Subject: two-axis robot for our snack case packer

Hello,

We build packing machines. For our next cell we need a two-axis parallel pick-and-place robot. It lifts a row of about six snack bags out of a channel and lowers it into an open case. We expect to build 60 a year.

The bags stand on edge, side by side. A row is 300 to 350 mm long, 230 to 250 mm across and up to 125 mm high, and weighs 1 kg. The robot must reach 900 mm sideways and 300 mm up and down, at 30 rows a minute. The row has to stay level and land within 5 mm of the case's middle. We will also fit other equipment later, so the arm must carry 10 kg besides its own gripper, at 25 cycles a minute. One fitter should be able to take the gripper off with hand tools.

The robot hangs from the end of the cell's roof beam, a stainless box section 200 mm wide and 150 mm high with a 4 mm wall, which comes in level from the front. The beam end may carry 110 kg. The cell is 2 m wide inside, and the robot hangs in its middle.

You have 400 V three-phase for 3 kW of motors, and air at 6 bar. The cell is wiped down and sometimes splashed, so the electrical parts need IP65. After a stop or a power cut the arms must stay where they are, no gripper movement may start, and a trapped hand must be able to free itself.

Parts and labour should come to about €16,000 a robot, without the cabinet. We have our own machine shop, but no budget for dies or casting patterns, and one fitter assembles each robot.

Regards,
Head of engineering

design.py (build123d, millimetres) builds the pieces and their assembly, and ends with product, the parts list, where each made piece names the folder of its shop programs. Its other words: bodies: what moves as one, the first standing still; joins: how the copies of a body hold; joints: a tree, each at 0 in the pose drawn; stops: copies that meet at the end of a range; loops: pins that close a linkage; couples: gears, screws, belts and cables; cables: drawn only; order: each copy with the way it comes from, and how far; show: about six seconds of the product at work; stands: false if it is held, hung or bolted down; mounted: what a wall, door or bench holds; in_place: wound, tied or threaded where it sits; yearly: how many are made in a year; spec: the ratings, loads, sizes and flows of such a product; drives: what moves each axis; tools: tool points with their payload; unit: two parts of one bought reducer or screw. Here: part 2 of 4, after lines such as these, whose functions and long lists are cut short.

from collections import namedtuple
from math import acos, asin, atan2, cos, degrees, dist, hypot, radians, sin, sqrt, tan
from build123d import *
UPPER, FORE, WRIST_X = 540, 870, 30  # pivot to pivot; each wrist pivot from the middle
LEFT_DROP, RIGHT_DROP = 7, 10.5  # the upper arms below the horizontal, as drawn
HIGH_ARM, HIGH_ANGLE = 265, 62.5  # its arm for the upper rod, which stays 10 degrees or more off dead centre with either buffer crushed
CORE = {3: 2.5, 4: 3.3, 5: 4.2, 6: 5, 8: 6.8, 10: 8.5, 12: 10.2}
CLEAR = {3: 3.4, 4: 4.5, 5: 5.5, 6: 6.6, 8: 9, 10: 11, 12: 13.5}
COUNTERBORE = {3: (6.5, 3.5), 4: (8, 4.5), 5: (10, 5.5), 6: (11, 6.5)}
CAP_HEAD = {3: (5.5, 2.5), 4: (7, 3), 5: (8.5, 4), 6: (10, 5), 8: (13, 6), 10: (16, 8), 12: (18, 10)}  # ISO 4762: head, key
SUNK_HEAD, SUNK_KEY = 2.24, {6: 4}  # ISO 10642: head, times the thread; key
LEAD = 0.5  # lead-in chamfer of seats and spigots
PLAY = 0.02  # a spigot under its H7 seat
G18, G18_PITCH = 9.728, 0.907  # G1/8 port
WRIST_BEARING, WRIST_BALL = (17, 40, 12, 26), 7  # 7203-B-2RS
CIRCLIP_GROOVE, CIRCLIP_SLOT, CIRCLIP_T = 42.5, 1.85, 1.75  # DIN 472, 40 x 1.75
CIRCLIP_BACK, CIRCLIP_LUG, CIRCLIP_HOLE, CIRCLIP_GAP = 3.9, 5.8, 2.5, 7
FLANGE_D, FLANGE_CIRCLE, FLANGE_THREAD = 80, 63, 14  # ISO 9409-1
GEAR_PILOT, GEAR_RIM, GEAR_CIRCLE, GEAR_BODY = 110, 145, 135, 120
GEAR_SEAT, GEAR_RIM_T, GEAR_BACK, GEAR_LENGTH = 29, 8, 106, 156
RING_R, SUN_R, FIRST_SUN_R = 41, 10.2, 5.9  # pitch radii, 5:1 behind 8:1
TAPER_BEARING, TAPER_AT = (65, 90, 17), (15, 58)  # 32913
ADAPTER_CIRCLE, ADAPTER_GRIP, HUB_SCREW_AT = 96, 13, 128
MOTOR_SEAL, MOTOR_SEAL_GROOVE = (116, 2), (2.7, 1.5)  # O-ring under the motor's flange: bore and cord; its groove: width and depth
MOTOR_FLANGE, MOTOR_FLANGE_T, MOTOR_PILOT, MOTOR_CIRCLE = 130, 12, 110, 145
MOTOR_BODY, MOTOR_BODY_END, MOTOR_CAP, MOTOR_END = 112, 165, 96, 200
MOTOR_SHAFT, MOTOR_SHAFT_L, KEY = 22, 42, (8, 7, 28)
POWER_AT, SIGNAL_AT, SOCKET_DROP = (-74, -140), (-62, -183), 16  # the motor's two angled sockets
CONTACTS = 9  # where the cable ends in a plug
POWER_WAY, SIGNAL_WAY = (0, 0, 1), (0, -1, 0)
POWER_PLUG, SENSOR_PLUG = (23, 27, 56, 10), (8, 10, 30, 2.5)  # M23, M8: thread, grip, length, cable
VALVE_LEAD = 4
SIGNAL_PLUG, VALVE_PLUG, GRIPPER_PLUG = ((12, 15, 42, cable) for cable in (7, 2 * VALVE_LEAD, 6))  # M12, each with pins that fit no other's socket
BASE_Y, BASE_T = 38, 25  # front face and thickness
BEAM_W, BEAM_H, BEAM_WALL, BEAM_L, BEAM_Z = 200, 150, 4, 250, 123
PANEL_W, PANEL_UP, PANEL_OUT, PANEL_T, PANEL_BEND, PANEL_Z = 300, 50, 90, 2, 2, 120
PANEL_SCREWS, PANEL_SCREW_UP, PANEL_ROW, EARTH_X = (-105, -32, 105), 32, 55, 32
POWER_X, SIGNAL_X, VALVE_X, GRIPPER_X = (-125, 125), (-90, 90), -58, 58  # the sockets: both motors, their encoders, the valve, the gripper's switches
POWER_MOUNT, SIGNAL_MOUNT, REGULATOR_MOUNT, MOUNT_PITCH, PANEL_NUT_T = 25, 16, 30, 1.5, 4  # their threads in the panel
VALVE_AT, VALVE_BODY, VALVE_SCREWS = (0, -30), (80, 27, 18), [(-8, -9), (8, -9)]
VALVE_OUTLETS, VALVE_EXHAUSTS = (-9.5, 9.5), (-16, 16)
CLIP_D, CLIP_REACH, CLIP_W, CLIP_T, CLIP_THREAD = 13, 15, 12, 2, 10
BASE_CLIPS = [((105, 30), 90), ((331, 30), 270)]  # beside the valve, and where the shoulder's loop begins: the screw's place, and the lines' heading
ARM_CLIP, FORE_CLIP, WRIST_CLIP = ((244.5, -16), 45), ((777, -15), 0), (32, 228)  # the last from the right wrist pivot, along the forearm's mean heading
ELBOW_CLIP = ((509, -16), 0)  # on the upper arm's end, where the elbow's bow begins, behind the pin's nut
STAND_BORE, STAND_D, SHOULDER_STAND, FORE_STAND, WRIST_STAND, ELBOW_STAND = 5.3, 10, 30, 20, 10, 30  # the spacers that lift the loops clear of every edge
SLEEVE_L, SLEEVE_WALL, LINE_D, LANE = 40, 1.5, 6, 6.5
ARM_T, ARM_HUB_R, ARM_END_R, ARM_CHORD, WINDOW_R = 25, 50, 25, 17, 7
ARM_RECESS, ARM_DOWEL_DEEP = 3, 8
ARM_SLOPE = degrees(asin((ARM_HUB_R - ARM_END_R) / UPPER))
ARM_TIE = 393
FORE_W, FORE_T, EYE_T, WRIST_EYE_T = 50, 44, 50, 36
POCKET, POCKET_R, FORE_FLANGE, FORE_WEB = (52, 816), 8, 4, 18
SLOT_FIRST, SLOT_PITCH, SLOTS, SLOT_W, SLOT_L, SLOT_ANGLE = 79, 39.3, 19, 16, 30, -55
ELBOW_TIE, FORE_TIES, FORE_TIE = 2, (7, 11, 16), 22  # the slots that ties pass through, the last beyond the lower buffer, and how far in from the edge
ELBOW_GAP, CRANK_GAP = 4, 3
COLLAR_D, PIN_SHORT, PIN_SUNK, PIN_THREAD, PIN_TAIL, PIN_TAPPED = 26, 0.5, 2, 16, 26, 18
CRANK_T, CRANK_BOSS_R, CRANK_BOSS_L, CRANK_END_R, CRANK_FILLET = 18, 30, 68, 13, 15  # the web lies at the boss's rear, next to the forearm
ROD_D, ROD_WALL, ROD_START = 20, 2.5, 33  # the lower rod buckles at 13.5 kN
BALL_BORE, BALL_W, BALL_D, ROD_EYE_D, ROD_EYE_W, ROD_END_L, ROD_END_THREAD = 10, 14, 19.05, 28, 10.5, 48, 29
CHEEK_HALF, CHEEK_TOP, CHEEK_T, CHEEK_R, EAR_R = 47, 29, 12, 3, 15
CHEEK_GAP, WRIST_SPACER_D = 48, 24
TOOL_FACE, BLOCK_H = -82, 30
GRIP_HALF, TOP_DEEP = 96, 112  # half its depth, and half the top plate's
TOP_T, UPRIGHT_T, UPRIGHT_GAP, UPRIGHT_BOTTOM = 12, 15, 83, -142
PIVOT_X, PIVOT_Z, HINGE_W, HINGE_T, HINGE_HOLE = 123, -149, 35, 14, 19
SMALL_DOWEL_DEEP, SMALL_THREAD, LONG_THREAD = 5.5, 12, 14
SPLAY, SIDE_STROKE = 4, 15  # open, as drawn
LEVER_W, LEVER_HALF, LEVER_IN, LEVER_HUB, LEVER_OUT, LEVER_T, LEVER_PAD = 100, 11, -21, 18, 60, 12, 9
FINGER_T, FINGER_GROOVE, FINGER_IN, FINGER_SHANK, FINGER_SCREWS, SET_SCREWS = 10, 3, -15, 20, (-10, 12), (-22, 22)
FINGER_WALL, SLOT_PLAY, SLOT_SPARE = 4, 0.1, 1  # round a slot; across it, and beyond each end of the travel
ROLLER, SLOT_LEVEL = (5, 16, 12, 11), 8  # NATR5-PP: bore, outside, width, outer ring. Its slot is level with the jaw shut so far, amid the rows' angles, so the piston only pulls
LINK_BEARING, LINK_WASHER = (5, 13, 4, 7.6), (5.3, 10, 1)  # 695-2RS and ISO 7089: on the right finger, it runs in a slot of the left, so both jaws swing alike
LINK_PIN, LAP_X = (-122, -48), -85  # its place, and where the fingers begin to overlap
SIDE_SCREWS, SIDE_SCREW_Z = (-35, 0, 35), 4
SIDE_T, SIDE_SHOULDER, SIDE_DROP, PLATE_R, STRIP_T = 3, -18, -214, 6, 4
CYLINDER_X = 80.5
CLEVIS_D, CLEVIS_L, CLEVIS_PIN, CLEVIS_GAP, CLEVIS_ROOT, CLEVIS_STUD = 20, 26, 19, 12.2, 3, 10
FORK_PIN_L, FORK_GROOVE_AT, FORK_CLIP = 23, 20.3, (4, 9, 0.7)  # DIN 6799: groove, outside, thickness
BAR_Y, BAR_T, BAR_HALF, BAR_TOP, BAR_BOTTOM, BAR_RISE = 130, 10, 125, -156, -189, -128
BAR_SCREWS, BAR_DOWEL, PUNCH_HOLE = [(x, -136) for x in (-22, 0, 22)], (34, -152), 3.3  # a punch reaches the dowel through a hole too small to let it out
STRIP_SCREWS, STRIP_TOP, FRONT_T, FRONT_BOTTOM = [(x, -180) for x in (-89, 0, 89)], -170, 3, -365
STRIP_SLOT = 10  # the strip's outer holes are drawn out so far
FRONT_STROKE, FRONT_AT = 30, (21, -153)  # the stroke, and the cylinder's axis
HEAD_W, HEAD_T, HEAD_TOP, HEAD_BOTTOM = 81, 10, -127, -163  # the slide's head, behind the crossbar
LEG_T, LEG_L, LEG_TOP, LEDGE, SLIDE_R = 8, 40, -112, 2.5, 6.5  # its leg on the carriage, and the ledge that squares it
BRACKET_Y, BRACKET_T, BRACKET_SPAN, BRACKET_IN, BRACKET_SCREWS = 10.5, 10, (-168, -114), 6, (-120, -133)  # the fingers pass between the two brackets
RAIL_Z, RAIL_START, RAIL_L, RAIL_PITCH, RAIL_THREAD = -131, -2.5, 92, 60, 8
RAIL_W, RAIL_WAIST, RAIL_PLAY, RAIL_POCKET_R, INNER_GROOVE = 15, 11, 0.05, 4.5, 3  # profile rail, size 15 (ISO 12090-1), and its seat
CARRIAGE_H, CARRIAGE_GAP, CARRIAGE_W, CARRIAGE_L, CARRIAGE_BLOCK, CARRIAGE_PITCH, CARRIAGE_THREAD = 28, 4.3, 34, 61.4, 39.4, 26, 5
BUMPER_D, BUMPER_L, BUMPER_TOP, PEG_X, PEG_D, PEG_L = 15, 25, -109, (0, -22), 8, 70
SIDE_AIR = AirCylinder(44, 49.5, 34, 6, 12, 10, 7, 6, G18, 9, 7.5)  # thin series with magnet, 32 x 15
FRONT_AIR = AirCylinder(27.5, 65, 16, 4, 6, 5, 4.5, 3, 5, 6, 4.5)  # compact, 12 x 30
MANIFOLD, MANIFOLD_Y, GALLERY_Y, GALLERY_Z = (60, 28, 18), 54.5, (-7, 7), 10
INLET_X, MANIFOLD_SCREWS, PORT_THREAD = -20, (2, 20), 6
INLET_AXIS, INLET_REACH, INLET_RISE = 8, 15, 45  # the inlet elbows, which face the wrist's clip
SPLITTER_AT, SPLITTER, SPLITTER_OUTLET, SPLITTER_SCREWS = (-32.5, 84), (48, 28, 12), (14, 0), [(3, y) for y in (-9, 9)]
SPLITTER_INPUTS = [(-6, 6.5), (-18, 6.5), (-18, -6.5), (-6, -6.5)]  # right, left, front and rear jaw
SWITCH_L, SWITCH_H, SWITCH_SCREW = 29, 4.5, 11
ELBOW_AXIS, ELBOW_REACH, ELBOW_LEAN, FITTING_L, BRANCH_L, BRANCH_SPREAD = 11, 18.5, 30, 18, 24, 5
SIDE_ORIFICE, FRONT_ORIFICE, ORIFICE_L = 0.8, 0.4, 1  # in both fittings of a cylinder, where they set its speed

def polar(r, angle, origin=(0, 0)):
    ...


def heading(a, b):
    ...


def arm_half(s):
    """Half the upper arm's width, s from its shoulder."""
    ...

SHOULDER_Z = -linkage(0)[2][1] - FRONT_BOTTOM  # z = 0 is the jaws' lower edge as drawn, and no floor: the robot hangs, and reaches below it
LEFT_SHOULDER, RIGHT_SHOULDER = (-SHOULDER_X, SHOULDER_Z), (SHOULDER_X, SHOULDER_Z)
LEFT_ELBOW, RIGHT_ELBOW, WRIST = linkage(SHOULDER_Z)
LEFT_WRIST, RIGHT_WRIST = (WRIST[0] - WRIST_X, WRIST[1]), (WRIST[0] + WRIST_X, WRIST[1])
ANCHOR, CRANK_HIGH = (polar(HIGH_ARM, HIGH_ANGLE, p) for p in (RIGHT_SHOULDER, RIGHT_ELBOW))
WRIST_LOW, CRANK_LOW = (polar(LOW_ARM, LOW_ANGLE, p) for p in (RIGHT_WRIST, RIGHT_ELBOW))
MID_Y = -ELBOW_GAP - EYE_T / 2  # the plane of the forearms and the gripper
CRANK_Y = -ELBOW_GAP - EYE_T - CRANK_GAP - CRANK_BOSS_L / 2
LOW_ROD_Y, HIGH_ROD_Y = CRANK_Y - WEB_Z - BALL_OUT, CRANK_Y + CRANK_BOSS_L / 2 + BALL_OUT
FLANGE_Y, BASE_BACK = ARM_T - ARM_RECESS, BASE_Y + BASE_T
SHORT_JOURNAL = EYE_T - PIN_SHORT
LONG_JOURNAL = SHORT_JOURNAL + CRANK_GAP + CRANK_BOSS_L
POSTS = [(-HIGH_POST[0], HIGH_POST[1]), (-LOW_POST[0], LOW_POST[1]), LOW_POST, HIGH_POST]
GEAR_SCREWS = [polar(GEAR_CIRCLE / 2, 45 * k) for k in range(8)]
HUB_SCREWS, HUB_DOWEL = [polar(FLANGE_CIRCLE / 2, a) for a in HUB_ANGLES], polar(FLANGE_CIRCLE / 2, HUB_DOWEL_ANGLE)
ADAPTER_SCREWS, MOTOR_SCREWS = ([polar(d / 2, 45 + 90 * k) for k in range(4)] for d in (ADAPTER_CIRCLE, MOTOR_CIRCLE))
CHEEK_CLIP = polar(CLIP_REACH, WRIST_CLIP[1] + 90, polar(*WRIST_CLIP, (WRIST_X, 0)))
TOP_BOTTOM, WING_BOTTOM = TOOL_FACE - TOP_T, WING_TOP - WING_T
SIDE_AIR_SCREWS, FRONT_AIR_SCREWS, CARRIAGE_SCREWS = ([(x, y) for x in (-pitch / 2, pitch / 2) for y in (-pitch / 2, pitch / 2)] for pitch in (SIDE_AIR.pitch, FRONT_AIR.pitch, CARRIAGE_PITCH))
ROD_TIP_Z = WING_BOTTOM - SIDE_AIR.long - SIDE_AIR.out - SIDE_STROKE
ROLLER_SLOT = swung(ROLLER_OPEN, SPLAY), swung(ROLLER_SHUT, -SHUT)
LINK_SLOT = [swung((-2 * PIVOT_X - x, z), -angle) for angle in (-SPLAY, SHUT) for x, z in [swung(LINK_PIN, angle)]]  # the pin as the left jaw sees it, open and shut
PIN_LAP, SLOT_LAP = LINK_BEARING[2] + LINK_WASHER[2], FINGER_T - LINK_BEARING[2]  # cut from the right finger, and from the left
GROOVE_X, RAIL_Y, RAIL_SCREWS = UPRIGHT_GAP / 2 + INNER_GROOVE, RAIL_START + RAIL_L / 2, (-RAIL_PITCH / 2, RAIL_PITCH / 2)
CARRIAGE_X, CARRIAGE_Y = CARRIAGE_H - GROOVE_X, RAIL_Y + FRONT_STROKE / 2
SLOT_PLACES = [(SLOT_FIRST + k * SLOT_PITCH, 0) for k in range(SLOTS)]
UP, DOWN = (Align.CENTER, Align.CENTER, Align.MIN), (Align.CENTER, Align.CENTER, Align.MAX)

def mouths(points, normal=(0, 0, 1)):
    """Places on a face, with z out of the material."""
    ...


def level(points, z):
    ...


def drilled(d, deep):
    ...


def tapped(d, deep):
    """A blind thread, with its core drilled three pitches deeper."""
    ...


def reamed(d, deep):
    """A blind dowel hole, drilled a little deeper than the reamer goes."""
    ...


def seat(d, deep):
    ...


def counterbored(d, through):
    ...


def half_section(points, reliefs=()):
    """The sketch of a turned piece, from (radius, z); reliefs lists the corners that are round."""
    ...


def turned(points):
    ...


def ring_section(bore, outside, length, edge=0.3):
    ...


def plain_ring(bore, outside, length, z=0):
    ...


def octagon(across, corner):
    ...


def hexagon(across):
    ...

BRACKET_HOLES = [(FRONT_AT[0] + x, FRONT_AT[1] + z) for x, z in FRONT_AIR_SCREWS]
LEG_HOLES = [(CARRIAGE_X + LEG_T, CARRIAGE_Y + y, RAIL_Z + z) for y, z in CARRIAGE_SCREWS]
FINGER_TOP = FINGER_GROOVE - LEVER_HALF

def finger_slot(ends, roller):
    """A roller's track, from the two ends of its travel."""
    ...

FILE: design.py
def finger(lap):
    """The arm by which a cylinder swings its side jaw. It runs on to the gripper's middle, where it overlaps the other jaw's."""
    (inner, outer), (far, near), slope = ROLLER_SLOT, LINK_SLOT, heading(*LINK_SLOT)
    half, tip_r = ((roller[1] + SLOT_PLAY) / 2 + FINGER_WALL for roller in (ROLLER, LINK_BEARING))
    tip, root = polar(-tip_r - SLOT_SPARE, slope, far), polar((FINGER_IN - outer[0]) / cos(radians(SLOT_LEVEL)), SLOT_LEVEL, outer)
    throat, heel = ((FINGER_IN, root[1] + side * half / cos(radians(SLOT_LEVEL))) for side in (1, -1))
    corners = [(throat, 6), (polar(half, SLOT_LEVEL + 90, inner), 20), (polar(tip_r, slope + 90, near), 20), (polar(tip_r, slope + 90, tip), tip_r - 1), (polar(tip_r, slope - 90, tip), tip_r - 1),
               (polar(half, SLOT_LEVEL - 90, inner), 20), (heel, 15)]
    with BuildPart() as arm:
        with BuildSketch() as outline:
            Polygon(*[at for at, _ in corners], (LEVER_HUB, FINGER_TOP - FINGER_SHANK), (LEVER_HUB, FINGER_TOP), (FINGER_IN, FINGER_TOP), align=None)
            for at, r in corners:
                fillet(outline.vertices().sort_by_distance((*at, 0))[0], r)
            add(finger_slot(ROLLER_SLOT, ROLLER[1]), mode=Mode.SUBTRACT)
        extrude(amount=FINGER_T)
        with Locations((LAP_X, LINK_PIN[1], 0)):
            Box(PIVOT_X, PIVOT_X, lap, align=(Align.MAX, Align.CENTER, Align.MIN), mode=Mode.SUBTRACT)
        with mouths([(x, FINGER_TOP, FINGER_T / 2) for x in FINGER_SCREWS], (0, 1, 0)):
            tapped(4, SMALL_THREAD)
    return arm.part


def make_jaw_finger():  # the right one, which carries the link's bearing
    with BuildPart() as arm:
        add(finger(PIN_LAP))
        with mouths(level([LINK_PIN], FINGER_T)):
            drilled(LINK_BEARING[0], FINGER_T)
    return arm.part


def make_slotted_finger():  # the left one, in which that bearing runs
    with BuildPart() as arm:
        add(finger(SLOT_LAP))
        extrude(finger_slot(LINK_SLOT, LINK_BEARING[1]), FINGER_T, mode=Mode.SUBTRACT)
    return arm.part


def make_side_plate():
    """x runs along the gripper's depth; y = 0 is level with the pivot."""
    right = [(GRIP_HALF, SIDE_DROP), (GRIP_HALF, SIDE_SHOULDER), (LEVER_W / 2, SIDE_SHOULDER), (LEVER_W / 2, LEVER_HALF)]
    with BuildPart() as plate:
        with BuildSketch() as outline:
            Polygon(*right, *[(-x, y) for x, y in reversed(right)], align=None)
            fillet(outline.vertices().filter_by_position(Axis.Y, SIDE_DROP - 1, 0), PLATE_R)
            with Locations(*[(x, SIDE_SCREW_Z) for x in SIDE_SCREWS]):
                Circle(CLEAR[5] / 2, mode=Mode.SUBTRACT)
        extrude(amount=SIDE_T)
    return plate.part


def make_side_strip():
    with BuildPart() as strip:
        with BuildSketch():
            RectangleRounded(LEVER_W, 2 * LEVER_HALF, 2)
            with Locations(*[(x, SIDE_SCREW_Z) for x in SIDE_SCREWS]):
                Circle(CLEAR[5] / 2, mode=Mode.SUBTRACT)
        extrude(amount=STRIP_T)
    return strip.part


def make_cylinder_bracket():
    """y is the height from the wrist pivots; z = 0 takes the cylinder's rear face."""
    with BuildPart() as bracket:
        with Locations(((BRACKET_IN + GROOVE_X) / 2, sum(BRACKET_SPAN) / 2, 0)):
            Box(GROOVE_X - BRACKET_IN, BRACKET_SPAN[1] - BRACKET_SPAN[0], BRACKET_T, align=UP)
        with mouths(level(BRACKET_HOLES, BRACKET_T)):
            counterbored(FRONT_AIR.thread, BRACKET_T)
        with mouths([(GROOVE_X, y, BRACKET_T / 2) for y in BRACKET_SCREWS], (1, 0, 0)):
            tapped(5, SMALL_THREAD)
    return bracket.part


def slide_plan(ledge):
    """The head, and the leg that runs back from it."""
    back, start = BAR_Y - HEAD_T, CARRIAGE_Y - LEG_L / 2
    with BuildSketch() as plan:
        with Locations((0, BAR_Y - HEAD_T / 2)):
            Rectangle(HEAD_W, HEAD_T)
        with Locations((CARRIAGE_X - ledge, start)):
            Rectangle(LEG_T + ledge, back - start, align=(Align.MIN, Align.MIN))
        fillet([v for v in plan.vertices() if abs(v.Y - back) < 1 and abs(v.X) < HEAD_W / 2 - 1], SLIDE_R)
    return plan.sketch


def make_jaw_slide():
    """y = 0 is the gripper's middle. The leg hands the jaw's moment, 30 N m at most, to the carriage, so the piston only pulls."""
    ledge = RAIL_Z - CARRIAGE_W / 2
    with BuildPart() as slide:
        extrude(Plane.XY.offset(HEAD_BOTTOM) * slide_plan(LEDGE), ledge - HEAD_BOTTOM)
        extrude(Plane.XY.offset(ledge) * slide_plan(0), HEAD_TOP - ledge)
        with Locations((CARRIAGE_X + LEG_T / 2, CARRIAGE_Y, HEAD_TOP)):
            Box(LEG_T, LEG_L, LEG_TOP - HEAD_TOP, align=UP)
        with mouths(LEG_HOLES, (1, 0, 0)):
            counterbored(4, LEG_T)
        with mouths([(x, BAR_Y, z) for x, z in BAR_SCREWS], (0, 1, 0)):
            tapped(5, SMALL_THREAD)
        with mouths([(-BAR_DOWEL[0], BAR_Y, BAR_DOWEL[1])], (0, 1, 0)):
            reamed(4, SMALL_DOWEL_DEEP)
        with mouths([(FRONT_AT[0], BAR_Y, FRONT_AT[1])], (0, 1, 0)):
            counterbored(FRONT_AIR.rod_thread, HEAD_T)
    return slide.part


def make_crossbar():
    """y is the height from the wrist pivots; z = 0 lies on the slide's head."""
    right = [(BAR_HALF, BAR_BOTTOM), (BAR_HALF, BAR_TOP), (HEAD_W / 2, BAR_TOP), (HEAD_W / 2, BAR_RISE)]
    with BuildPart() as bar:
        with BuildSketch() as outline:
            Polygon(*right, *[(-x, y) for x, y in reversed(right)], align=None)
            fillet([v for v in outline.vertices() if abs(v.Y - BAR_TOP) < 1 and abs(v.X) < BAR_HALF - 1], 6.5)
        extrude(amount=BAR_T)
        with mouths(level(BAR_SCREWS, BAR_T)):
            counterbored(5, BAR_T)
        with mouths(level([BAR_DOWEL], 0), (0, 0, -1)):
            reamed(4, SMALL_DOWEL_DEEP)
            drilled(PUNCH_HOLE, BAR_T)
        with mouths(level(STRIP_SCREWS, BAR_T)):
            drilled(5, BAR_T)
    return bar.part


def make_front_plate():
    with BuildPart() as plate:
        with BuildSketch() as outline:
            with Locations((0, (STRIP_TOP + FRONT_BOTTOM) / 2)):
                Rectangle(2 * BAR_HALF, STRIP_TOP - FRONT_BOTTOM)
            fillet(outline.vertices().group_by(Axis.Y)[0], PLATE_R)
            with Locations(*STRIP_SCREWS):
                Circle(CLEAR[5] / 2, mode=Mode.SUBTRACT)
        extrude(amount=FRONT_T)
    return plate.part


def make_front_strip():
    with BuildPart() as strip:
        with BuildSketch():
            with Locations((0, (STRIP_TOP + BAR_BOTTOM) / 2)):
                RectangleRounded(2 * BAR_HALF, STRIP_TOP - BAR_BOTTOM, 1)
            with Locations(STRIP_SCREWS[1]):
                Circle(CLEAR[5] / 2, mode=Mode.SUBTRACT)
            with Locations(*[(x + side * STRIP_SLOT / 2, y) for (x, y), side in zip(STRIP_SCREWS[::2], (-1, 1))]):
                SlotCenterToCenter(STRIP_SLOT, CLEAR[5], mode=Mode.SUBTRACT)
        extrude(amount=STRIP_T)
    return strip.part


def bumper_section():
    r = BUMPER_D / 2
    return [(PEG_D / 2, 0), (r - 1, 0), (r, 1), (r, BUMPER_L - 1), (r - 1, BUMPER_L), (PEG_D / 2, BUMPER_L)]


def make_bumper():
    """Screwed on a peg and locked by a nut; the slide's head closes against it."""
    return turned(bumper_section())


def make_manifold():  # two galleries, each from an inlet on top to both ends
    long, wide, high = MANIFOLD
    with BuildPart() as block:
        Box(long, wide, high, align=UP)
        for side in (1, -1):
            with mouths([(side * long / 2, y, GALLERY_Z) for y in GALLERY_Y], (side, 0, 0)):
                drilled(5, PORT_THREAD)
                drilled(CORE[5], long)
        with mouths([(INLET_X, y, high) for y in GALLERY_Y]):
            drilled(5, PORT_THREAD)
            drilled(CORE[5], high - GALLERY_Z)
        with mouths([(x, 0, high) for x in MANIFOLD_SCREWS]):
            drilled(CLEAR[4], high)
    return block.part


# ================================================================ bought: gearbox, whose teeth are drawn as their pitch cylinders
def make_gearbox_housing():
    cup, rim = TAPER_BEARING[1] / 2, -GEAR_SEAT - GEAR_RIM_T
    pilot = (GEAR_PILOT - PLAY) / 2
    front, back = ((-z, -z - TAPER_BEARING[2]) for z in TAPER_AT)
    with BuildPart() as housing:
        revolve(half_section([(48, -7), (51, -7), (52, -8), (52, -18), (pilot - 1, -18), (pilot, -19), (pilot, -GEAR_SEAT), (GEAR_RIM / 2, -GEAR_SEAT), (GEAR_RIM / 2, rim), (GEAR_BODY / 2, rim),
                              (GEAR_BODY / 2, -GEAR_BACK), (40, -GEAR_BACK), (40, -109.5), (39.5, -110), (26, -110), (26, -96), (RING_R, -96), (RING_R, back[1]), (cup, back[1]), (cup, back[0]),
                              (RING_R, back[0]), (RING_R, front[1]), (cup, front[1]), (cup, front[0]), (48, front[0])]), Axis.Z)
        with mouths(level(GEAR_SCREWS, -GEAR_SEAT)):
            drilled(CLEAR[5], GEAR_RIM_T)
        with mouths(level(ADAPTER_SCREWS, -GEAR_BACK), (0, 0, -1)):
            drilled(6, FLANGE_THREAD)
    return housing.part


PLANET_R, PLANET_ORBIT, PLANET_Z = (RING_R - SUN_R) / 2 - 0.1, (RING_R + SUN_R) / 2, (-56, -34)


def make_gearbox_output():
    """Flange and planet carrier in one."""
    r, cone = (FLANGE_D - PLAY) / 2, TAPER_BEARING[0] / 2
    front, back = ((-z, -z - TAPER_BEARING[2]) for z in TAPER_AT)
    with BuildPart() as carrier:
        revolve(half_section([(0, -6), (20, -6), (20, 0), (r - LEAD, 0), (r, -LEAD), (r, front[0]), (cone, front[0]), (cone, front[1] - 0.5), (RING_R - 2, front[1] - 0.5), (RING_R - 2, back[0] + 0.5),
                              (cone, back[0] + 0.5), (cone, back[1]), (SUN_R + 0.1, back[1]), (SUN_R + 0.1, -33), (0, -33)]), Axis.Z)
        with mouths(level(HUB_SCREWS, 0)):
            drilled(6, FLANGE_THREAD)
        with mouths(level([HUB_DOWEL], 0)):
            drilled(6, ARM_DOWEL_DEEP + 1)
        with Locations((0, 0, PLANET_Z[0])):
            with PolarLocations(PLANET_ORBIT, 3):
                Cylinder(PLANET_R + 1, PLANET_Z[1] - PLANET_Z[0], align=UP, mode=Mode.SUBTRACT)
                Cylinder(6, PLANET_Z[1] - PLANET_Z[0], align=UP)
    return carrier.part


def make_gearbox_planet():
    return plain_ring(12, 2 * PLANET_R, PLANET_Z[1] - PLANET_Z[0])


def make_gearbox_first_stage():
    """The first stage's carrier and planets, with the second stage's sun."""
    with BuildPart() as stage:
        revolve(half_section([(0, -33.1), (SUN_R, -33.1), (SUN_R, -75.1), (RING_R - 2, -75.1), (RING_R - 2, -81), (0, -81)]), Axis.Z)
        with Locations((0, 0, -81)):
            with PolarLocations((RING_R + FIRST_SUN_R) / 2, 3):
                Cylinder((RING_R - FIRST_SUN_R) / 2 - 0.1, 14, align=DOWN)
    return stage.part


HUB_R, HUB_END = 20, 146  # the input hub


def make_gearbox_input():
    with BuildPart() as shaft:
        revolve(half_section([(0, -81.1), (FIRST_SUN_R, -81.1), (FIRST_SUN_R, -95.1), (12.45, -95.1), (12.45, -110.1), (HUB_R, -110.1), (HUB_R, -HUB_END), (0, -HUB_END)]), Axis.Z)
        with mouths([(0, 0, -HUB_END)], (0, 0, -1)):
            seat(MOTOR_SHAFT, 33)
        with Locations((0, 7.15, -HUB_END)):
            Box(KEY[0], 14.3, 33, align=UP, mode=Mode.SUBTRACT)
        with mouths([(0, HUB_R, -HUB_SCREW_AT)], (0, 1, 0)):
            drilled(6, 6)
    return shaft.part


def make_gearbox_input_bearing():
    return plain_ring(25, 52, 14, -110)


def make_gearbox_cup():
    bore, outside, wide = TAPER_BEARING
    return turned([(outside / 2 - 6, 0), (outside / 2, 0), (outside / 2, wide - 1), (outside / 2 - 2, wide - 1)])


def make_gearbox_cone():
    bore, outside, wide = TAPER_BEARING
    return turned([(bore / 2, 0.5), (outside / 2 - 6, 0.5), (outside / 2 - 2.2, wide - 1), (bore / 2 + 5, wide - 1), (bore / 2 + 5, wide), (bore / 2, wide)])


def make_gearbox_seal():
    """Drawn free: the housing squeezes its rim, and the flange spreads its lip."""
    r, rim = FLANGE_D / 2 - 0.7, 48.2
    return turned([(r, -7), (rim, -7), (rim, -15), (46, -15), (46, -9), (r + 3, -9), (r + 3, -13), (r, -13)])


def make_motor_adapter():
    with BuildPart() as adapter:
        with Locations((0, 0, -GEAR_BACK)):
            Cylinder(GEAR_BODY / 2, GEAR_LENGTH - GEAR_BACK, align=DOWN)
        extrude(Plane.XY.offset(-GEAR_LENGTH) * octagon(MOTOR_FLANGE, 6), 20)
        with mouths([(0, 0, -GEAR_BACK)]):
            seat(80 + PLAY, 4.5)
            drilled(60, GEAR_LENGTH)
        with mouths([(0, 0, -GEAR_LENGTH)], (0, 0, -1)):
            seat(MOTOR_PILOT, 6)
        with BuildSketch(Plane.XY.offset(-GEAR_LENGTH)):
            Circle(MOTOR_SEAL[0] / 2 + MOTOR_SEAL_GROOVE[0])
            Circle(MOTOR_SEAL[0] / 2, mode=Mode.SUBTRACT)
        extrude(amount=MOTOR_SEAL_GROOVE[1], mode=Mode.SUBTRACT)
        with mouths(level(ADAPTER_SCREWS, -GEAR_LENGTH), (0, 0, -1)):
            drilled(CLEAR[6], GEAR_LENGTH)
            drilled(COUNTERBORE[6][0], GEAR_LENGTH - GEAR_BACK - ADAPTER_GRIP)
        with mouths(level(MOTOR_SCREWS, -GEAR_LENGTH), (0, 0, -1)):
            drilled(8, 20)
        with mouths([(0, GEAR_BODY / 2, -HUB_SCREW_AT)], (0, 1, 0)):
            drilled(10, GEAR_BODY / 2)
    return adapter.part


def make_access_plug():
    """Drawn free: the hole squeezes its two ribs."""
    return turned([(0, -8), (4.5, -8), (5.5, -6), (4.8, -6), (4.8, -5), (5.5, -3), (4.8, -3), (4.8, 0), (7, 0), (6.5, 2), (0, 2)])


# ================================================================ bought: servo motor
def socket_face(at, way):
    return (at[0], SOCKET_DROP * way[1], at[1] + SOCKET_DROP * way[2])


def angled_socket(at, way, wall, thread, size):
    """A receptacle on the motor's side, turned to point that way."""
    x, z = at
    with Locations(((x - size / 2 - wall) / 2, 0, z)):
        Box(-wall - x + size / 2, size, size)
    with mouths([socket_face(at, way)], way):
        Cylinder(thread / 2, SOCKET_DROP, align=DOWN)
        Cylinder(thread / 2, 8, align=UP)


def make_motor_frame():
    with BuildPart() as frame:
        extrude(octagon(MOTOR_FLANGE, 6), -MOTOR_FLANGE_T)
        extrude(octagon(MOTOR_BODY, 24), -MOTOR_BODY_END)
        revolve(half_section([(0, 0), ((MOTOR_PILOT - PLAY) / 2, 0), ((MOTOR_PILOT - PLAY) / 2, 4), (MOTOR_PILOT / 2 - 1, 5), (0, 5)]), Axis.Z)
        angled_socket(POWER_AT, POWER_WAY, MOTOR_BODY / 2, POWER_PLUG[0], 28)
        revolve(half_section([(0, 5), (13, 5), (13, -3), (26, -3), (26, -18), (52, -18), (52, -122), (20, -122), (20, -134), (46, -134), (46, -MOTOR_BODY_END), (0, -MOTOR_BODY_END)]), Axis.Z, mode=Mode.SUBTRACT)
        with mouths(level(MOTOR_SCREWS, 0)):
            drilled(CLEAR[8], MOTOR_FLANGE_T)
    return frame.part


def make_motor_stator():
    return turned([(29, -34), (33, -34), (33, -23), (48, -23), (48, -34), (52, -34), (52, -106), (48, -106), (48, -117), (33, -117), (33, -106), (29, -106)])


def make_motor_rotor():
    r = (MOTOR_SHAFT - PLAY) / 2
    with BuildPart() as rotor:
        revolve(half_section([(0, MOTOR_SHAFT_L), (r - 1, MOTOR_SHAFT_L), (r, MOTOR_SHAFT_L - 1), (r, 6), (12.45, 6), (12.45, -18.1), (16, -18.1), (16, -34), (28.3, -34), (28.3, -106), (12, -106),
                              (12, -121.9), (8.45, -121.9), (8.45, -164), (4.45, -164), (4.45, -186), (0, -186)]), Axis.Z)
        with BuildSketch(Plane.XZ.offset(-MOTOR_SHAFT / 2 + 4)):
            with Locations((0, MOTOR_SHAFT_L - 2 - KEY[2] / 2)):
                SlotOverall(KEY[2], KEY[0], rotation=90)
        extrude(amount=-KEY[1], mode=Mode.SUBTRACT)
    return rotor.part


def make_motor_key():
    with BuildPart() as key:
        with BuildSketch():
            SlotOverall(KEY[2], KEY[0], rotation=90)
        extrude(amount=KEY[1])
    return key.part


def make_motor_front_bearing():
    return plain_ring(25, 52, 15, -18)


def make_motor_rear_bearing():
    return plain_ring(17, 40, 12, -134)


def make_motor_brake():
    return turned([(8.5, -137), (30, -137), (30, -134), (46, -134), (46, -MOTOR_BODY_END), (8.5, -MOTOR_BODY_END)])


def make_motor_encoder():
    return turned([(4.5, -MOTOR_BODY_END), (24, -MOTOR_BODY_END), (24, -190), (0, -190), (0, -187), (4.5, -187)])


def make_motor_cap():
    with BuildPart() as cap:
        extrude(Plane.XY.offset(-MOTOR_END) * octagon(MOTOR_CAP + 8, 24), MOTOR_END - MOTOR_BODY_END)
        chamfer(cap.faces().sort_by(Axis.Z)[0].edges(), 3)
        angled_socket(SIGNAL_AT, SIGNAL_WAY, MOTOR_CAP / 2, SIGNAL_PLUG[0], 16)
        with mouths([(0, 0, -MOTOR_BODY_END)]):
            drilled(MOTOR_CAP - 6, MOTOR_END - MOTOR_BODY_END - 4)
    return cap.part


# ================================================================ bought: connectors, air parts, ties
def make_plug(thread, grip, length, cable):
    """A keyed round plug; its coupling nut's mouth is at z = 0, and the cable leaves at the top."""
    r = grip / 2
    return turned([(thread / 2, 0), (r, 0), (r, 0.3 * length), (r - 0.5, 0.3 * length), (r - 0.5, 0.75 * length), (cable / 2 + 1, length), (cable / 2, length), (cable / 2, CONTACTS), (0, CONTACTS), (0, 8), (thread / 2, 8)])


def make_socket(thread, mount):
    """A feed-through coupler whose flange lies under the sheet at z = 0; the cabinet's cable plugs in on top."""
    r, body, rim = thread / 2, mount / 2, mount / 2 + 3
    return turned([(0, -12), (r, -12), (r, -4), (rim, -4), (rim, 0), (body, 0), (body, 9), (r, 9), (r, 18), (r - 2, 18), (r - 2, 11), (0, 11)])

def make_regulator():
    """Its shoulder lies under the sheet at z = 0; the ports run along y."""
    with BuildPart() as regulator:
        extrude(octagon(40, 5), -36)
        revolve(half_section([(0, 0), (REGULATOR_MOUNT / 2, 0), (REGULATOR_MOUNT / 2, 10), (12, 10), (12, 18), (14, 18), (13, 44), (0, 44)]), Axis.Z)
        with mouths([(20, 0, -18)], (1, 0, 0)):
            Cylinder(13, 12, align=UP)
        for side in (1, -1):
            with mouths([(0, side * 20, -18)], (0, side, 0)):
                drilled(G18, 8)
    return regulator.part


def make_valve_body():
    long, tall, thick = VALVE_BODY
    with BuildPart() as body:
        Box(long, tall, thick, align=UP)
        fillet(body.edges().filter_by(Axis.X), 1)
        with mouths(level(VALVE_SCREWS, thick)):
            drilled(3.3, thick)
        with mouths([(x, tall / 2, thick / 2) for x in VALVE_OUTLETS], (0, 1, 0)):
            drilled(G18, 8)
        with mouths([(x, -tall / 2, thick / 2) for x in (0, *VALVE_EXHAUSTS)], (0, -1, 0)):
            drilled(G18, 8)
    return body.part


COIL_PLUG = (65, -39, 9)  # where the coil's lead leaves


def make_valve_coil():
    long, tall, thick = VALVE_BODY
    with BuildPart() as coil:
        with Locations((long / 2 + 19, 0, thick / 2)):
            Box(38, tall - 1, thick - 0.6)
        with Locations((COIL_PLUG[0], COIL_PLUG[1] + 14, COIL_PLUG[2])):
            Box(25, 28, thick - 2)
        with mouths([(long / 2 + 38, 0, thick / 2)], (1, 0, 0)):
            Cylinder(6, 5, align=UP)
        with mouths([COIL_PLUG], (0, -1, 0)):
            drilled(VALVE_LEAD, 8)
    return coil.part


def fitting_stud(thread, across):
    Cylinder(thread / 2, 4 if thread == 5 else 6, align=DOWN)
    extrude(hexagon(across), 4)


def make_straight_fitting(thread, tube, orifice=None):
    with BuildPart() as fitting:
        fitting_stud(thread, 12 if thread == G18 else tube + 5)
        Cylinder(tube / 2 + 2.4, FITTING_L, align=UP)
        with mouths([(0, 0, FITTING_L)]):
            drilled(tube, 12)
            drilled(2.5, FITTING_L + 6)
        if orifice:
            add(plain_ring(orifice, tube, ORIFICE_L))
    return fitting.part


def make_elbow_fitting(thread, tube, orifice=None):
    """The tube goes in from +x."""
    with BuildPart() as fitting:
        fitting_stud(thread, 12 if thread == G18 else 8)
        Cylinder(tube / 2 + 2, ELBOW_AXIS, align=UP)
        with mouths([(ELBOW_REACH, 0, ELBOW_AXIS)], (1, 0, 0)):
            Cylinder(tube / 2 + 3.2, ELBOW_REACH + 5, align=DOWN)
            drilled(tube, 14)
            drilled(2.5, ELBOW_REACH + 2)
        with mouths([(0, 0, ELBOW_AXIS)]):
            drilled(2, ELBOW_AXIS + 6)
        if orifice:
            add(plain_ring(orifice, tube, ORIFICE_L))
    return fitting.part


def inlet_axis(z=0):
    """Along an inlet elbow's socket, from its knee."""
    return Pos(0, 0, INLET_AXIS) * Rot(0, 90 - INLET_RISE, 0) * Pos(0, 0, z)


def make_inlet_fitting():
    """The tube goes in from above and +x."""
    with BuildPart() as fitting:
        fitting_stud(5, 9)
        Cylinder(4, INLET_AXIS, align=UP)
        with Locations(inlet_axis()):
            Cylinder(LINE_D / 2 + 2.2, INLET_REACH, align=UP)
        with Locations(inlet_axis(INLET_REACH)):
            drilled(LINE_D, 12)
            drilled(2.5, INLET_REACH + 1)
        with mouths([(0, 0, INLET_AXIS)]):
            drilled(2.5, INLET_AXIS + 4)
    return fitting.part


def make_branch_fitting():
    with BuildPart() as fitting:
        fitting_stud(5, 9)
        with BuildSketch(Plane.XY.offset(4)):
            SlotCenterToCenter(2 * BRANCH_SPREAD, 9)
        extrude(amount=BRANCH_L - 4)
        with mouths([(x, 0, BRANCH_L) for x in (-BRANCH_SPREAD, BRANCH_SPREAD)]):
            drilled(4, 16)
        with Locations((0, 0, 9)):
            Box(2 * BRANCH_SPREAD, 2.5, 3, mode=Mode.SUBTRACT)
        with mouths([(0, 0, 9)]):
            drilled(2, 13)
    return fitting.part


def make_silencer():
    with BuildPart() as silencer:
        fitting_stud(G18, 12)
        Cone(5.5, 4.5, 16, align=UP)
        Cylinder(2, 24, align=UP)
        with mouths([(0, 0, -6)], (0, 0, -1)):
            drilled(5, 18)
    return silencer.part


def make_p_clip():
    """The screw is the origin; the bundle runs along y, at -x."""
    r = CLIP_D / 2
    with BuildPart() as clip:
        with BuildSketch(Plane.XZ):
            with Locations((-CLIP_REACH, 0)):
                Rectangle(CLIP_REACH + CLIP_W / 2, CLIP_T, align=(Align.MIN, Align.MIN))
            with Locations((-CLIP_REACH, r + CLIP_T)):
                Circle(r + CLIP_T)
                Circle(r, mode=Mode.SUBTRACT)
        extrude(amount=CLIP_W / 2, both=True)
        with mouths([(0, 0, CLIP_T)]):
            drilled(STAND_BORE, CLIP_T)
    return clip.part


SLEEVE_T = LINE_D + 2 * SLEEVE_WALL


def make_sleeve():
    """Pressed flat by its tie, it runs along x round three lines that lie side by side; y = 0 is its outer face."""
    with BuildPart() as sleeve:
        with BuildSketch(Plane.YZ):
            with Locations((SLEEVE_T / 2, 0)):
                SlotCenterToCenter(2 * LANE, SLEEVE_T, rotation=90)
                SlotCenterToCenter(2 * LANE, LINE_D, rotation=90, mode=Mode.SUBTRACT)
        extrude(amount=SLEEVE_L / 2, both=True)
    return sleeve.part


def make_tie(across, thick):
    # Round a chord and its tubes, from y = 0 to across and thick along z; the strap is a rectangle, where it would hug them
    with BuildPart() as tie:
        with BuildSketch(Plane.YZ):
            with Locations((across / 2, 0)):
                RectangleRounded(across + 2.4, thick + 2.4, 1.2)
                Rectangle(across, thick, mode=Mode.SUBTRACT)
        extrude(amount=1.8, both=True)
        with Locations((0, -3, 0)):
            Box(6, 4.6, 6.4)
    return tie.part


def make_splitter():
    high = SPLITTER[2]
    with BuildPart() as block:
        Box(*SPLITTER, align=UP)
        with Locations(*level(SPLITTER_INPUTS, high)):
            Cylinder(SENSOR_PLUG[0] / 2, 8, align=UP)
        with Locations((*SPLITTER_OUTLET, high)):
            Cylinder(GRIPPER_PLUG[0] / 2, 8, align=UP)
        with mouths(level(SPLITTER_SCREWS, high)):
            drilled(CLEAR[4], high)
    return block.part


# ================================================================ bought: cylinders and guides
def air_ports(size):
    """Along the body: the port that pushes the rod out, and the one that draws it in."""
    return size.port_at, size.long - size.port_at


def make_air_cylinder(size):
    """The rod comes out at +z; the ports face -y, and the other sides have grooves for switches."""
    half = size.wide / 2
    with BuildPart() as body:
        with BuildSketch():
            RectangleRounded(size.wide, size.wide, 4)
        extrude(amount=size.long)
        with BuildSketch():
            with PolarLocations(half - 1, 3, 0, 270):
                Rectangle(3, 5.2)
            with PolarLocations(half - 3.4, 3, 0, 270):
                Rectangle(2.2, 6.4)
        extrude(amount=size.long, mode=Mode.SUBTRACT)
        with mouths([(0, 0, 0)], (0, 0, -1)):
            with GridLocations(size.pitch, size.pitch, 2, 2):
                drilled(size.thread, 2 * size.thread)
                drilled(CORE[size.thread], size.long)
        with mouths([(0, -half, z) for z in air_ports(size)], (0, -1, 0)):
            drilled(size.port, size.port_deep)
        with mouths([(0, 0, size.long)]):
            drilled(size.rod + 0.1, size.long - 2 * size.port_at)
    return body.part


def make_piston(size):
    """z = 0 is the rod's tip."""
    with BuildPart() as rod:
        Cylinder(size.rod / 2, size.long + size.out - 2 * size.port_at, align=DOWN)
        with GridLocations(size.flats + size.rod, 0, 2, 1):
            Box(size.rod, size.rod, size.out - 1, align=DOWN, mode=Mode.SUBTRACT)
        with mouths([(0, 0, 0)]):
            drilled(size.rod_thread, size.rod_thread + 6)
    return rod.part


def make_clevis():
    """Its stud points to -z; the pin runs along y."""
    with BuildPart() as clevis:
        Cylinder(CLEVIS_D / 2, CLEVIS_L, align=UP)
        Cylinder(SIDE_AIR.rod_thread / 2, CLEVIS_STUD, align=DOWN)
        with Locations((0, 0, CLEVIS_ROOT)):
            Box(CLEVIS_D, CLEVIS_GAP, CLEVIS_L, align=UP, mode=Mode.SUBTRACT)
        chamfer(clevis.edges().filter_by(Axis.X).group_by(Axis.Z)[-1], 1)
        with mouths([(0, CLEVIS_D / 2, CLEVIS_PIN)], (0, 1, 0)):
            drilled(ROLLER[0], CLEVIS_D)
    return clevis.part


def make_clevis_pin():
    """z = 0 is under its head."""
    r, groove, end = (ROLLER[0] - PLAY) / 2, -FORK_GROOVE_AT, -FORK_GROOVE_AT - FORK_CLIP[2] - 0.05
    return turned([(0, -FORK_PIN_L), (r - LEAD, -FORK_PIN_L), (r, LEAD - FORK_PIN_L), (r, end), (FORK_CLIP[0] / 2, end), (FORK_CLIP[0] / 2, groove), (r, groove), (r, 0), (4, 0), (4, 1.5), (3.5, 2), (0, 2)])


def make_roller_hub():
    """The inner ring, with a thrust washer at each end; z = 0 is the middle."""
    bore, _, wide, ring = ROLLER
    half = [(4, ring / 2 + 0.05), (6.25, ring / 2 + 0.05), (6.25, wide / 2), (bore / 2, wide / 2)]
    return turned([(r, -z) for r, z in reversed(half)] + half)


def make_roller():
    """The outer ring, in one with its needles and seals."""
    _, outside, _, ring = ROLLER
    return turned([(r, z - ring / 2) for r, z in ring_section(8.05, outside, ring)])


def make_switch():
    with BuildPart() as switch:
        Box(5.1, SWITCH_H, SWITCH_L, align=(Align.CENTER, Align.MIN, Align.CENTER))
        Box(6.3, 2.2, SWITCH_L, align=(Align.CENTER, Align.MIN, Align.CENTER))
        with mouths([(0, SWITCH_H, SWITCH_SCREW)], (0, 1, 0)):
            drilled(3, SWITCH_H)
    return switch.part


def rail_section(play=0):
    """As high as it is wide, with a ball track on each side."""
    side, waist = RAIL_W / 2 + play, RAIL_WAIST / 2 + play
    right = [(side, 0), (side, 6.7), (waist, 8.7), (waist, 10.2), (side, 12), (side, RAIL_W + play)]
    with BuildSketch(Plane.YZ) as section:
        Polygon(*right, *[(-y, z) for y, z in reversed(right)], align=None)
    return section.sketch


def make_rail():
    """It runs along x, and is tapped from its underside at z = 0."""
    with BuildPart() as rail:
        extrude(rail_section(), RAIL_L / 2, both=True)
        with mouths([(x, 0, 0) for x in RAIL_SCREWS], (0, 0, -1)):
            drilled(5, RAIL_THREAD)
    return rail.part


def make_carriage():
    """z = 0 is the rail's underside."""
    high = CARRIAGE_H - CARRIAGE_GAP
    with BuildPart() as carriage:
        with Locations((0, 0, CARRIAGE_GAP)):
            Box(CARRIAGE_BLOCK, CARRIAGE_W, high, align=UP)
        chamfer(carriage.edges().filter_by(Axis.X).group_by(Axis.Z)[-1], LEAD)
        with Locations((0, 0, CARRIAGE_GAP)):
            Box(CARRIAGE_L, CARRIAGE_W - 1, high - 1, align=UP)
        extrude(rail_section(0.15), CARRIAGE_L / 2, both=True, mode=Mode.SUBTRACT)
        with mouths(level(CARRIAGE_SCREWS, CARRIAGE_H)):
            drilled(4, CARRIAGE_THREAD)
    return carriage.part


# ================================================================ bought: standard parts
def shank(d, length, top=0):
    return [(0, -length), (0.4 * d, -length), (d / 2, 0.1 * d - length), (d / 2, top)]


def socket_screw(section, top, key, deep):
    with BuildPart() as screw:
        revolve(half_section(section + [(0, top)]), Axis.Z)
        extrude(Plane.XY.offset(top) * hexagon(key), -deep, mode=Mode.SUBTRACT)
    return screw.part


def make_cap_screw(d, length):
    head, key = CAP_HEAD[d]
    return socket_screw(shank(d, length) + [(head / 2, 0), (head / 2, 0.9 * d), (head / 2 - 0.09 * d, d)], d, key, 0.55 * d)


def make_sunk_screw(d, length):
    return socket_screw(shank(d, length, (1 - SUNK_HEAD) * d / 2) + [(SUNK_HEAD * d / 2, 0)], 0, SUNK_KEY[d], 0.44 * d)


def make_button_screw(length):
    return socket_screw(shank(5, length) + [(4.75, 0), (4.75, 0.4), (4.3, 1.1), (3.3, 2), (1.9, 2.75)], 2.75, 3, 1.65)


def make_set_screw(d, length):
    return socket_screw(shank(d, length), 0, d / 2, 0.45 * d)


def make_hex_bolt(d, length, across, high):
    with BuildPart() as bolt:
        revolve(half_section(shank(d, length) + [(0, 0)]), Axis.Z)
        extrude(hexagon(across), high)
    return bolt.part


def make_nut(d, across, high, crown=0):
    with BuildPart() as nut:
        extrude(hexagon(across), high)
        edge = min(0.12 * across, 0.4 * high)
        revolve(half_section([(0, 0), (across / 2, 0), (0.65 * across, edge), (0.65 * across, high - edge), (across / 2, high), (0, high)]), Axis.Z, mode=Mode.INTERSECT)
        if crown:
            with Locations((0, 0, high)):
                Cone(0.47 * across, 0.4 * across, crown, align=UP)
        Cylinder(d / 2, high + crown, align=UP, mode=Mode.SUBTRACT)
    return nut.part


def make_dowel(d, length):
    edge = 0.1 * d
    return turned([(0, 0), (d / 2 - edge, 0), (d / 2, edge), (d / 2, length - edge), (d / 2 - edge, length), (0, length)])


def make_inner_ring(bore, outside, wide, inner):
    return turned([(bore / 2 + 0.3, 0), (inner / 2, 0), (inner / 2, wide), (bore / 2 + 0.3, wide), (bore / 2, wide - 0.3), (bore / 2, 0.3)])


def make_outer_ring(bore, outside, wide, inner):
    """With its two seals, which lie a little below the faces."""
    r0, r1, r2 = inner / 2 + 0.05, (inner + 2 * outside) / 6, outside / 2
    return turned([(r0, 0.3), (r1, 0.3), (r1, 0), (r2 - 0.3, 0), (r2, 0.3), (r2, wide - 0.3), (r2 - 0.3, wide), (r1, wide), (r1, wide - 0.3), (r0, wide - 0.3)])


def wrist_ring(ring, play, mode):
    """The row of balls is drawn as a torus, in one with the outer ring."""
    bore, outside, wide, _ = WRIST_BEARING
    with BuildPart() as piece:
        add(ring(*WRIST_BEARING))
        with Locations((0, 0, wide / 2)):
            Torus((bore + outside) / 4, WRIST_BALL / 2 + play, mode=mode)
    return piece.part


def make_wrist_outer_ring():
    return wrist_ring(make_outer_ring, 0, Mode.ADD)


def make_wrist_inner_ring():
    return wrist_ring(make_inner_ring, 0.05, Mode.SUBTRACT)


def make_e_clip(groove, outside, thick):
    """Its mouth points to +x."""
    with BuildPart() as clip:
        with BuildSketch():
            Circle(outside / 2)
            Circle(groove / 2, mode=Mode.SUBTRACT)
            Rectangle(outside, 0.84 * groove, align=(Align.MIN, Align.CENTER), mode=Mode.SUBTRACT)
        extrude(amount=thick)
    return clip.part


def make_circlip():
    """Sprung into its groove; the gap is at -y."""
    r, hole = CIRCLIP_GROOVE / 2, CIRCLIP_GAP / 2 + CIRCLIP_HOLE
    with BuildPart() as ring:
        with BuildSketch():
            Circle(r)
            with Locations((0, -0.2 * CIRCLIP_BACK)):
                Circle(r - 0.8 * CIRCLIP_BACK, mode=Mode.SUBTRACT)
            with Locations((0, CIRCLIP_LUG - r)):
                Rectangle(2 * (hole + CIRCLIP_HOLE), CIRCLIP_LUG, align=(Align.CENTER, Align.MAX))
            Circle(r, mode=Mode.INTERSECT)
            Rectangle(CIRCLIP_GAP, 2 * r, align=(Align.CENTER, Align.MAX), mode=Mode.SUBTRACT)
            with Locations(*[(side * hole, CIRCLIP_LUG / 2 + 0.5 - r) for side in (-1, 1)]):
                Circle(CIRCLIP_HOLE / 2, mode=Mode.SUBTRACT)
        extrude(amount=CIRCLIP_T)
    return ring.part


def make_o_ring(bore, cord):
    with BuildPart() as ring:
        Torus((bore + cord) / 2, cord / 2)
    return ring.part


def make_rod_end():
    """The ball's bore runs along y; the stud points to -z."""
    neck = -(BALL_D + ROD_EYE_D) / 4
    with BuildPart() as body:
        Cylinder(ROD_EYE_D / 2, ROD_EYE_W, rotation=(90, 0, 0))
        fillet(body.edges().filter_by(GeomType.CIRCLE), 1.5)
        revolve(half_section([(0, neck), (5.8, neck), (5.6, -ROD_EYE_D / 2 - 1.5), (5, ROD_END_THREAD - ROD_END_L), (5, 1.5 - ROD_END_L), (4, -ROD_END_L), (0, -ROD_END_L)]), Axis.Z)
        Sphere(BALL_D / 2 + 0.03, mode=Mode.SUBTRACT)
    return body.part


def make_rod_ball():
    with BuildPart() as ball:
        Sphere(BALL_D / 2)
        Box(BALL_D, BALL_W, BALL_D, mode=Mode.INTERSECT)
        Cylinder(BALL_BORE / 2, BALL_W, rotation=(90, 0, 0), mode=Mode.SUBTRACT)
    return ball.part


# ================================================================ places
def front(point, y, angle=0):
    """In the linkage's plane, with z toward the viewer."""
    return Pos(point[0], y, point[1]) * Rot(90, 0, 0) * Rot(0, 0, angle)


def rear(point, y, angle=0):
    return Pos(point[0], y, point[1]) * Rot(-90, 0, 0) * Rot(0, 0, -angle)


def toward(point, way, across=None):
    """At a point, with z along way and x along across."""
    return Plane(origin=point, x_dir=across, z_dir=way).location


def both_ends(place, z):
    """Two places that face away from each other, z from the middle."""
    return [place * Pos(0, 0, z), place * FLIP * Pos(0, 0, z)]


FLIP, HALF_TURN = Rot(180, 0, 0), Rot(0, 0, 180)
SHOULDERS, ARM_ANGLES = (LEFT_SHOULDER, RIGHT_SHOULDER), (180 + LEFT_DROP, -RIGHT_DROP)
BASE = front((0, SHOULDER_Z), BASE_BACK)
HANGER = front((0, SHOULDER_Z + BEAM_Z), BASE_Y)
GEARBOXES = [front(p, FLANGE_Y) for p in SHOULDERS]
OUTPUTS = [front(p, FLANGE_Y, a) for p, a in zip(SHOULDERS, ARM_ANGLES)]
MOTORS = [g * Pos(0, 0, -GEAR_LENGTH) for g in GEARBOXES]
TAPERS = [place for g in GEARBOXES for place in (g * Pos(0, 0, -TAPER_AT[0] - TAPER_BEARING[2]), g * Pos(0, 0, -TAPER_AT[1]) * FLIP)]
POST_PLACES = [BASE * Pos(x, z, BASE_T) for x, z in POSTS]
PANEL = Pos(0, BASE_BACK, SHOULDER_Z + PANEL_Z)
REGULATOR = PANEL * Pos(0, PANEL_ROW, 0) * Rot(0, 0, 90)  # its gauge faces the rear
VALVE = rear((VALVE_AT[0], SHOULDER_Z + VALVE_AT[1]), BASE_BACK)
POWER_PLUGS = [m * toward(socket_face(POWER_AT, POWER_WAY), POWER_WAY) for m in MOTORS] + [PANEL * Pos(x, PANEL_ROW, -4) * FLIP for x in POWER_X]
SIGNAL_PLUGS = [m * toward(socket_face(SIGNAL_AT, SIGNAL_WAY), SIGNAL_WAY) for m in MOTORS] + [PANEL * Pos(x, PANEL_ROW, -4) * FLIP for x in SIGNAL_X]
VALVE_PLUG_PLACE = PANEL * Pos(VALVE_X, PANEL_ROW, -4) * FLIP
COILS = [VALVE, VALVE * Pos(0, 0, VALVE_BODY[2]) * Rot(0, 180, 0)]
VALVE_FITTINGS = [VALVE * toward((x, side * VALVE_BODY[1] / 2, VALVE_BODY[2] / 2), (0, side, 0), (1, 0, 0)) for x, side in ((VALVE_OUTLETS[0], 1), (VALVE_OUTLETS[1], 1), (0, -1))]
REGULATOR_ELBOWS = [REGULATOR * toward((0, side * 20, -18), (0, side, 0), way) for side, way in ((1, (0, 0, -1)), (-1, (1, 0, 0)))]  # to the valve; from the supply

ARMS = [front(p, ARM_T, a) for p, a in zip(SHOULDERS, ARM_ANGLES)]
PINS = [a * Pos(UPPER, 0, ARM_T) for a in ARMS]
FOREARMS = [front(LEFT_ELBOW, MID_Y, heading(LEFT_ELBOW, LEFT_WRIST)), rear(RIGHT_ELBOW, MID_Y, heading(RIGHT_ELBOW, RIGHT_WRIST))]
CRANK = front(RIGHT_ELBOW, CRANK_Y, HIGH_ANGLE)
ELBOW_EYES = [(front(LEFT_ELBOW, MID_Y), EYE_T), (front(RIGHT_ELBOW, MID_Y), EYE_T), (CRANK, CRANK_BOSS_L)]
WRIST_EYES = [front(p, MID_Y) for p in (LEFT_WRIST, RIGHT_WRIST)]
WRIST_SEATS = [f * Pos(FORE, 0, 0) for f in FOREARMS]
PIN_ENDS = [PINS[0] * Pos(0, 0, ELBOW_GAP + SHORT_JOURNAL + PIN_SHORT), PINS[1] * Pos(0, 0, ELBOW_GAP + LONG_JOURNAL + PIN_SHORT)]
ROD_PIVOTS = [(ANCHOR, CRANK_HIGH, HIGH_ROD_Y), (CRANK_HIGH, ANCHOR, HIGH_ROD_Y), (CRANK_LOW, WRIST_LOW, LOW_ROD_Y), (WRIST_LOW, CRANK_LOW, LOW_ROD_Y)]
ROD_ENDS = [Pos(a[0], y, a[1]) * Rot(0, 270 - heading(a, b), 0) for a, b, y in ROD_PIVOTS]
CRANK_BALLS = [rear(CRANK_HIGH, HIGH_ROD_Y + BALL_W / 2), front(CRANK_LOW, LOW_ROD_Y - BALL_W / 2)]
POST_BALLS = [front(ANCHOR, HIGH_ROD_Y - BALL_W / 2), front(WRIST_LOW, LOW_ROD_Y - BALL_W / 2)]
ROD_STARTS = [end * FLIP * Pos(0, 0, ROD_START) for end in ROD_ENDS]
ARM_TIE_PLACE = ARMS[1] * Pos(ARM_TIE, -arm_half(ARM_TIE), ARM_T / 2) * Rot(0, 0, ARM_SLOPE)
ELBOW_TIE_PLACE, *FORE_TIE_PLACES = (FOREARMS[1] * Pos(SLOT_PLACES[k][0] + SLOT_L / 2 * cos(radians(SLOT_ANGLE)) - 2, -FORE_W / 2, 0) for k in (ELBOW_TIE, *FORE_TIES))
SLEEVES = [p * Pos(0, -SLEEVE_T, 0) for p in (ARM_TIE_PLACE, ELBOW_TIE_PLACE)]

GRIPPER = Pos(WRIST[0], MID_Y, WRIST[1])
SIDES = [GRIPPER, GRIPPER * HALF_TURN]  # right and left; also front and rear
CHEEKS = [s * front((0, 0), -CHEEK_GAP / 2) for s in SIDES]
TOP = GRIPPER * Pos(0, 0, TOP_BOTTOM)
UPRIGHTS = [s * toward((UPRIGHT_GAP / 2, 0, 0), (1, 0, 0), (0, 1, 0)) for s in SIDES]
WINGS = [s * Pos(0, 0, WING_BOTTOM) for s in SIDES]
PIVOTS = [s * Pos(PIVOT_X, 0, PIVOT_Z) for s in SIDES]
HINGES = [p * turn * front((0, 0), HINGE_T - GRIP_HALF) for p in PIVOTS for turn in (Rot(0, 0, 0), HALF_TURN)]
LEVERS = [p * Rot(0, -SPLAY, 0) for p in PIVOTS]
SIDE_PLATES = [lever * toward((LEVER_OUT, 0, 0), (1, 0, 0), (0, 1, 0)) for lever in LEVERS]
CYLINDERS = [s * Pos(CYLINDER_X, 0, WING_BOTTOM) * FLIP for s in SIDES]
PISTONS = [s * Pos(CYLINDER_X, 0, ROD_TIP_Z) * FLIP for s in SIDES]
SLIDES = [s * HALF_TURN for s in SIDES]
RAILS = [s * toward((-GROOVE_X, RAIL_Y, RAIL_Z), (1, 0, 0), (0, 1, 0)) for s in SLIDES]
BRACKETS = [s * front((0, 0), BRACKET_Y + BRACKET_T) for s in SLIDES]
FRONT_CYLINDERS, FRONT_PISTONS = ([s * toward((FRONT_AT[0], y, FRONT_AT[1]), (0, 1, 0), (0, 0, -1)) for s in SLIDES] for y in (BRACKET_Y + BRACKET_T, BAR_Y - HEAD_T))
BARS = [s * front((0, 0), -BAR_Y) for s in SIDES]
MANIFOLD_PLACE = GRIPPER * Pos(0, MANIFOLD_Y, TOOL_FACE)
SPLITTER_PLACE = GRIPPER * Pos(*SPLITTER_AT, TOOL_FACE)
SWITCHES = [c * Rot(0, 0, turn) * Pos(0, size.wide / 2 - SWITCH_H, size.long / 2) for row, size, turn in ((CYLINDERS, SIDE_AIR, 0), (FRONT_CYLINDERS, FRONT_AIR, -90)) for c in row]
SENSOR_PLUGS = [SPLITTER_PLACE * Pos(x, y, SPLITTER[2]) for x, y in SPLITTER_INPUTS]
GRIPPER_PLUGS = [PANEL * Pos(GRIPPER_X, PANEL_ROW, -4) * FLIP, SPLITTER_PLACE * Pos(*SPLITTER_OUTLET, SPLITTER[2])]
INLETS = [MANIFOLD_PLACE * Pos(INLET_X, y, MANIFOLD[2]) for y in GALLERY_Y]
BRANCHES = [MANIFOLD_PLACE * toward((side * MANIFOLD[0] / 2, y, GALLERY_Z), (side, 0, 0), (0, 0, 1)) for side in (1, -1) for y in GALLERY_Y]
SIDE_ELBOWS = [c * toward((0, -SIDE_AIR.wide / 2, z), (0, -1, 0), (sin(radians(lean)), 0, -cos(radians(lean)))) for c in CYLINDERS for z, lean in zip(air_ports(SIDE_AIR), (0, ELBOW_LEAN))]
FRONT_ELBOWS, FRONT_FITTINGS = ([c * toward((0, -FRONT_AIR.wide / 2, z), (0, -1, 0), (0, 0, 1)) for c in FRONT_CYLINDERS] for z in air_ports(FRONT_AIR))
ROLLERS = [p * toward((0, 0, CLEVIS_PIN), (0, -1, 0)) for p in PISTONS]
FINGERS = [p * front((0, 0), FINGER_T / 2) for p in LEVERS]
LINK = LEVERS[0] * rear(LINK_PIN, FINGER_T / 2 - PIN_LAP)
FORK_PINS = [p * toward((0, -CLEVIS_D / 2, CLEVIS_PIN), (0, -1, 0), (0, 0, -1)) for p in PISTONS]
STANDS = (0, SHOULDER_STAND, SHOULDER_STAND, FORE_STAND, WRIST_STAND, ELBOW_STAND)
CLIP_FEET = [*[rear((x, SHOULDER_Z + z), BASE_BACK, way + 90) for (x, z), way in BASE_CLIPS], ARMS[1] * Pos(*ARM_CLIP[0]) * FLIP * Rot(0, 0, -ARM_CLIP[1] - 90),
             FOREARMS[1] * Pos(*FORE_CLIP[0], FORE_WEB / 2) * Rot(0, 0, FORE_CLIP[1] - 90), GRIPPER * rear(CHEEK_CLIP, CHEEK_GAP / 2 + CHEEK_T, WRIST_CLIP[1] + 90),
             ARMS[1] * Pos(*ELBOW_CLIP[0]) * FLIP * Rot(0, 0, -ELBOW_CLIP[1] - 90)]
CLIPS = [foot * Pos(0, 0, high) for foot, high in zip(CLIP_FEET, STANDS)]


def stop_tip(x, angle):
    """The height of a stop bolt's tip that meets the lever at that angle."""
    return PIVOT_Z + LEVER_HALF / cos(radians(angle)) + x * tan(radians(angle)) + 2 * abs(tan(radians(angle))) + 0.05
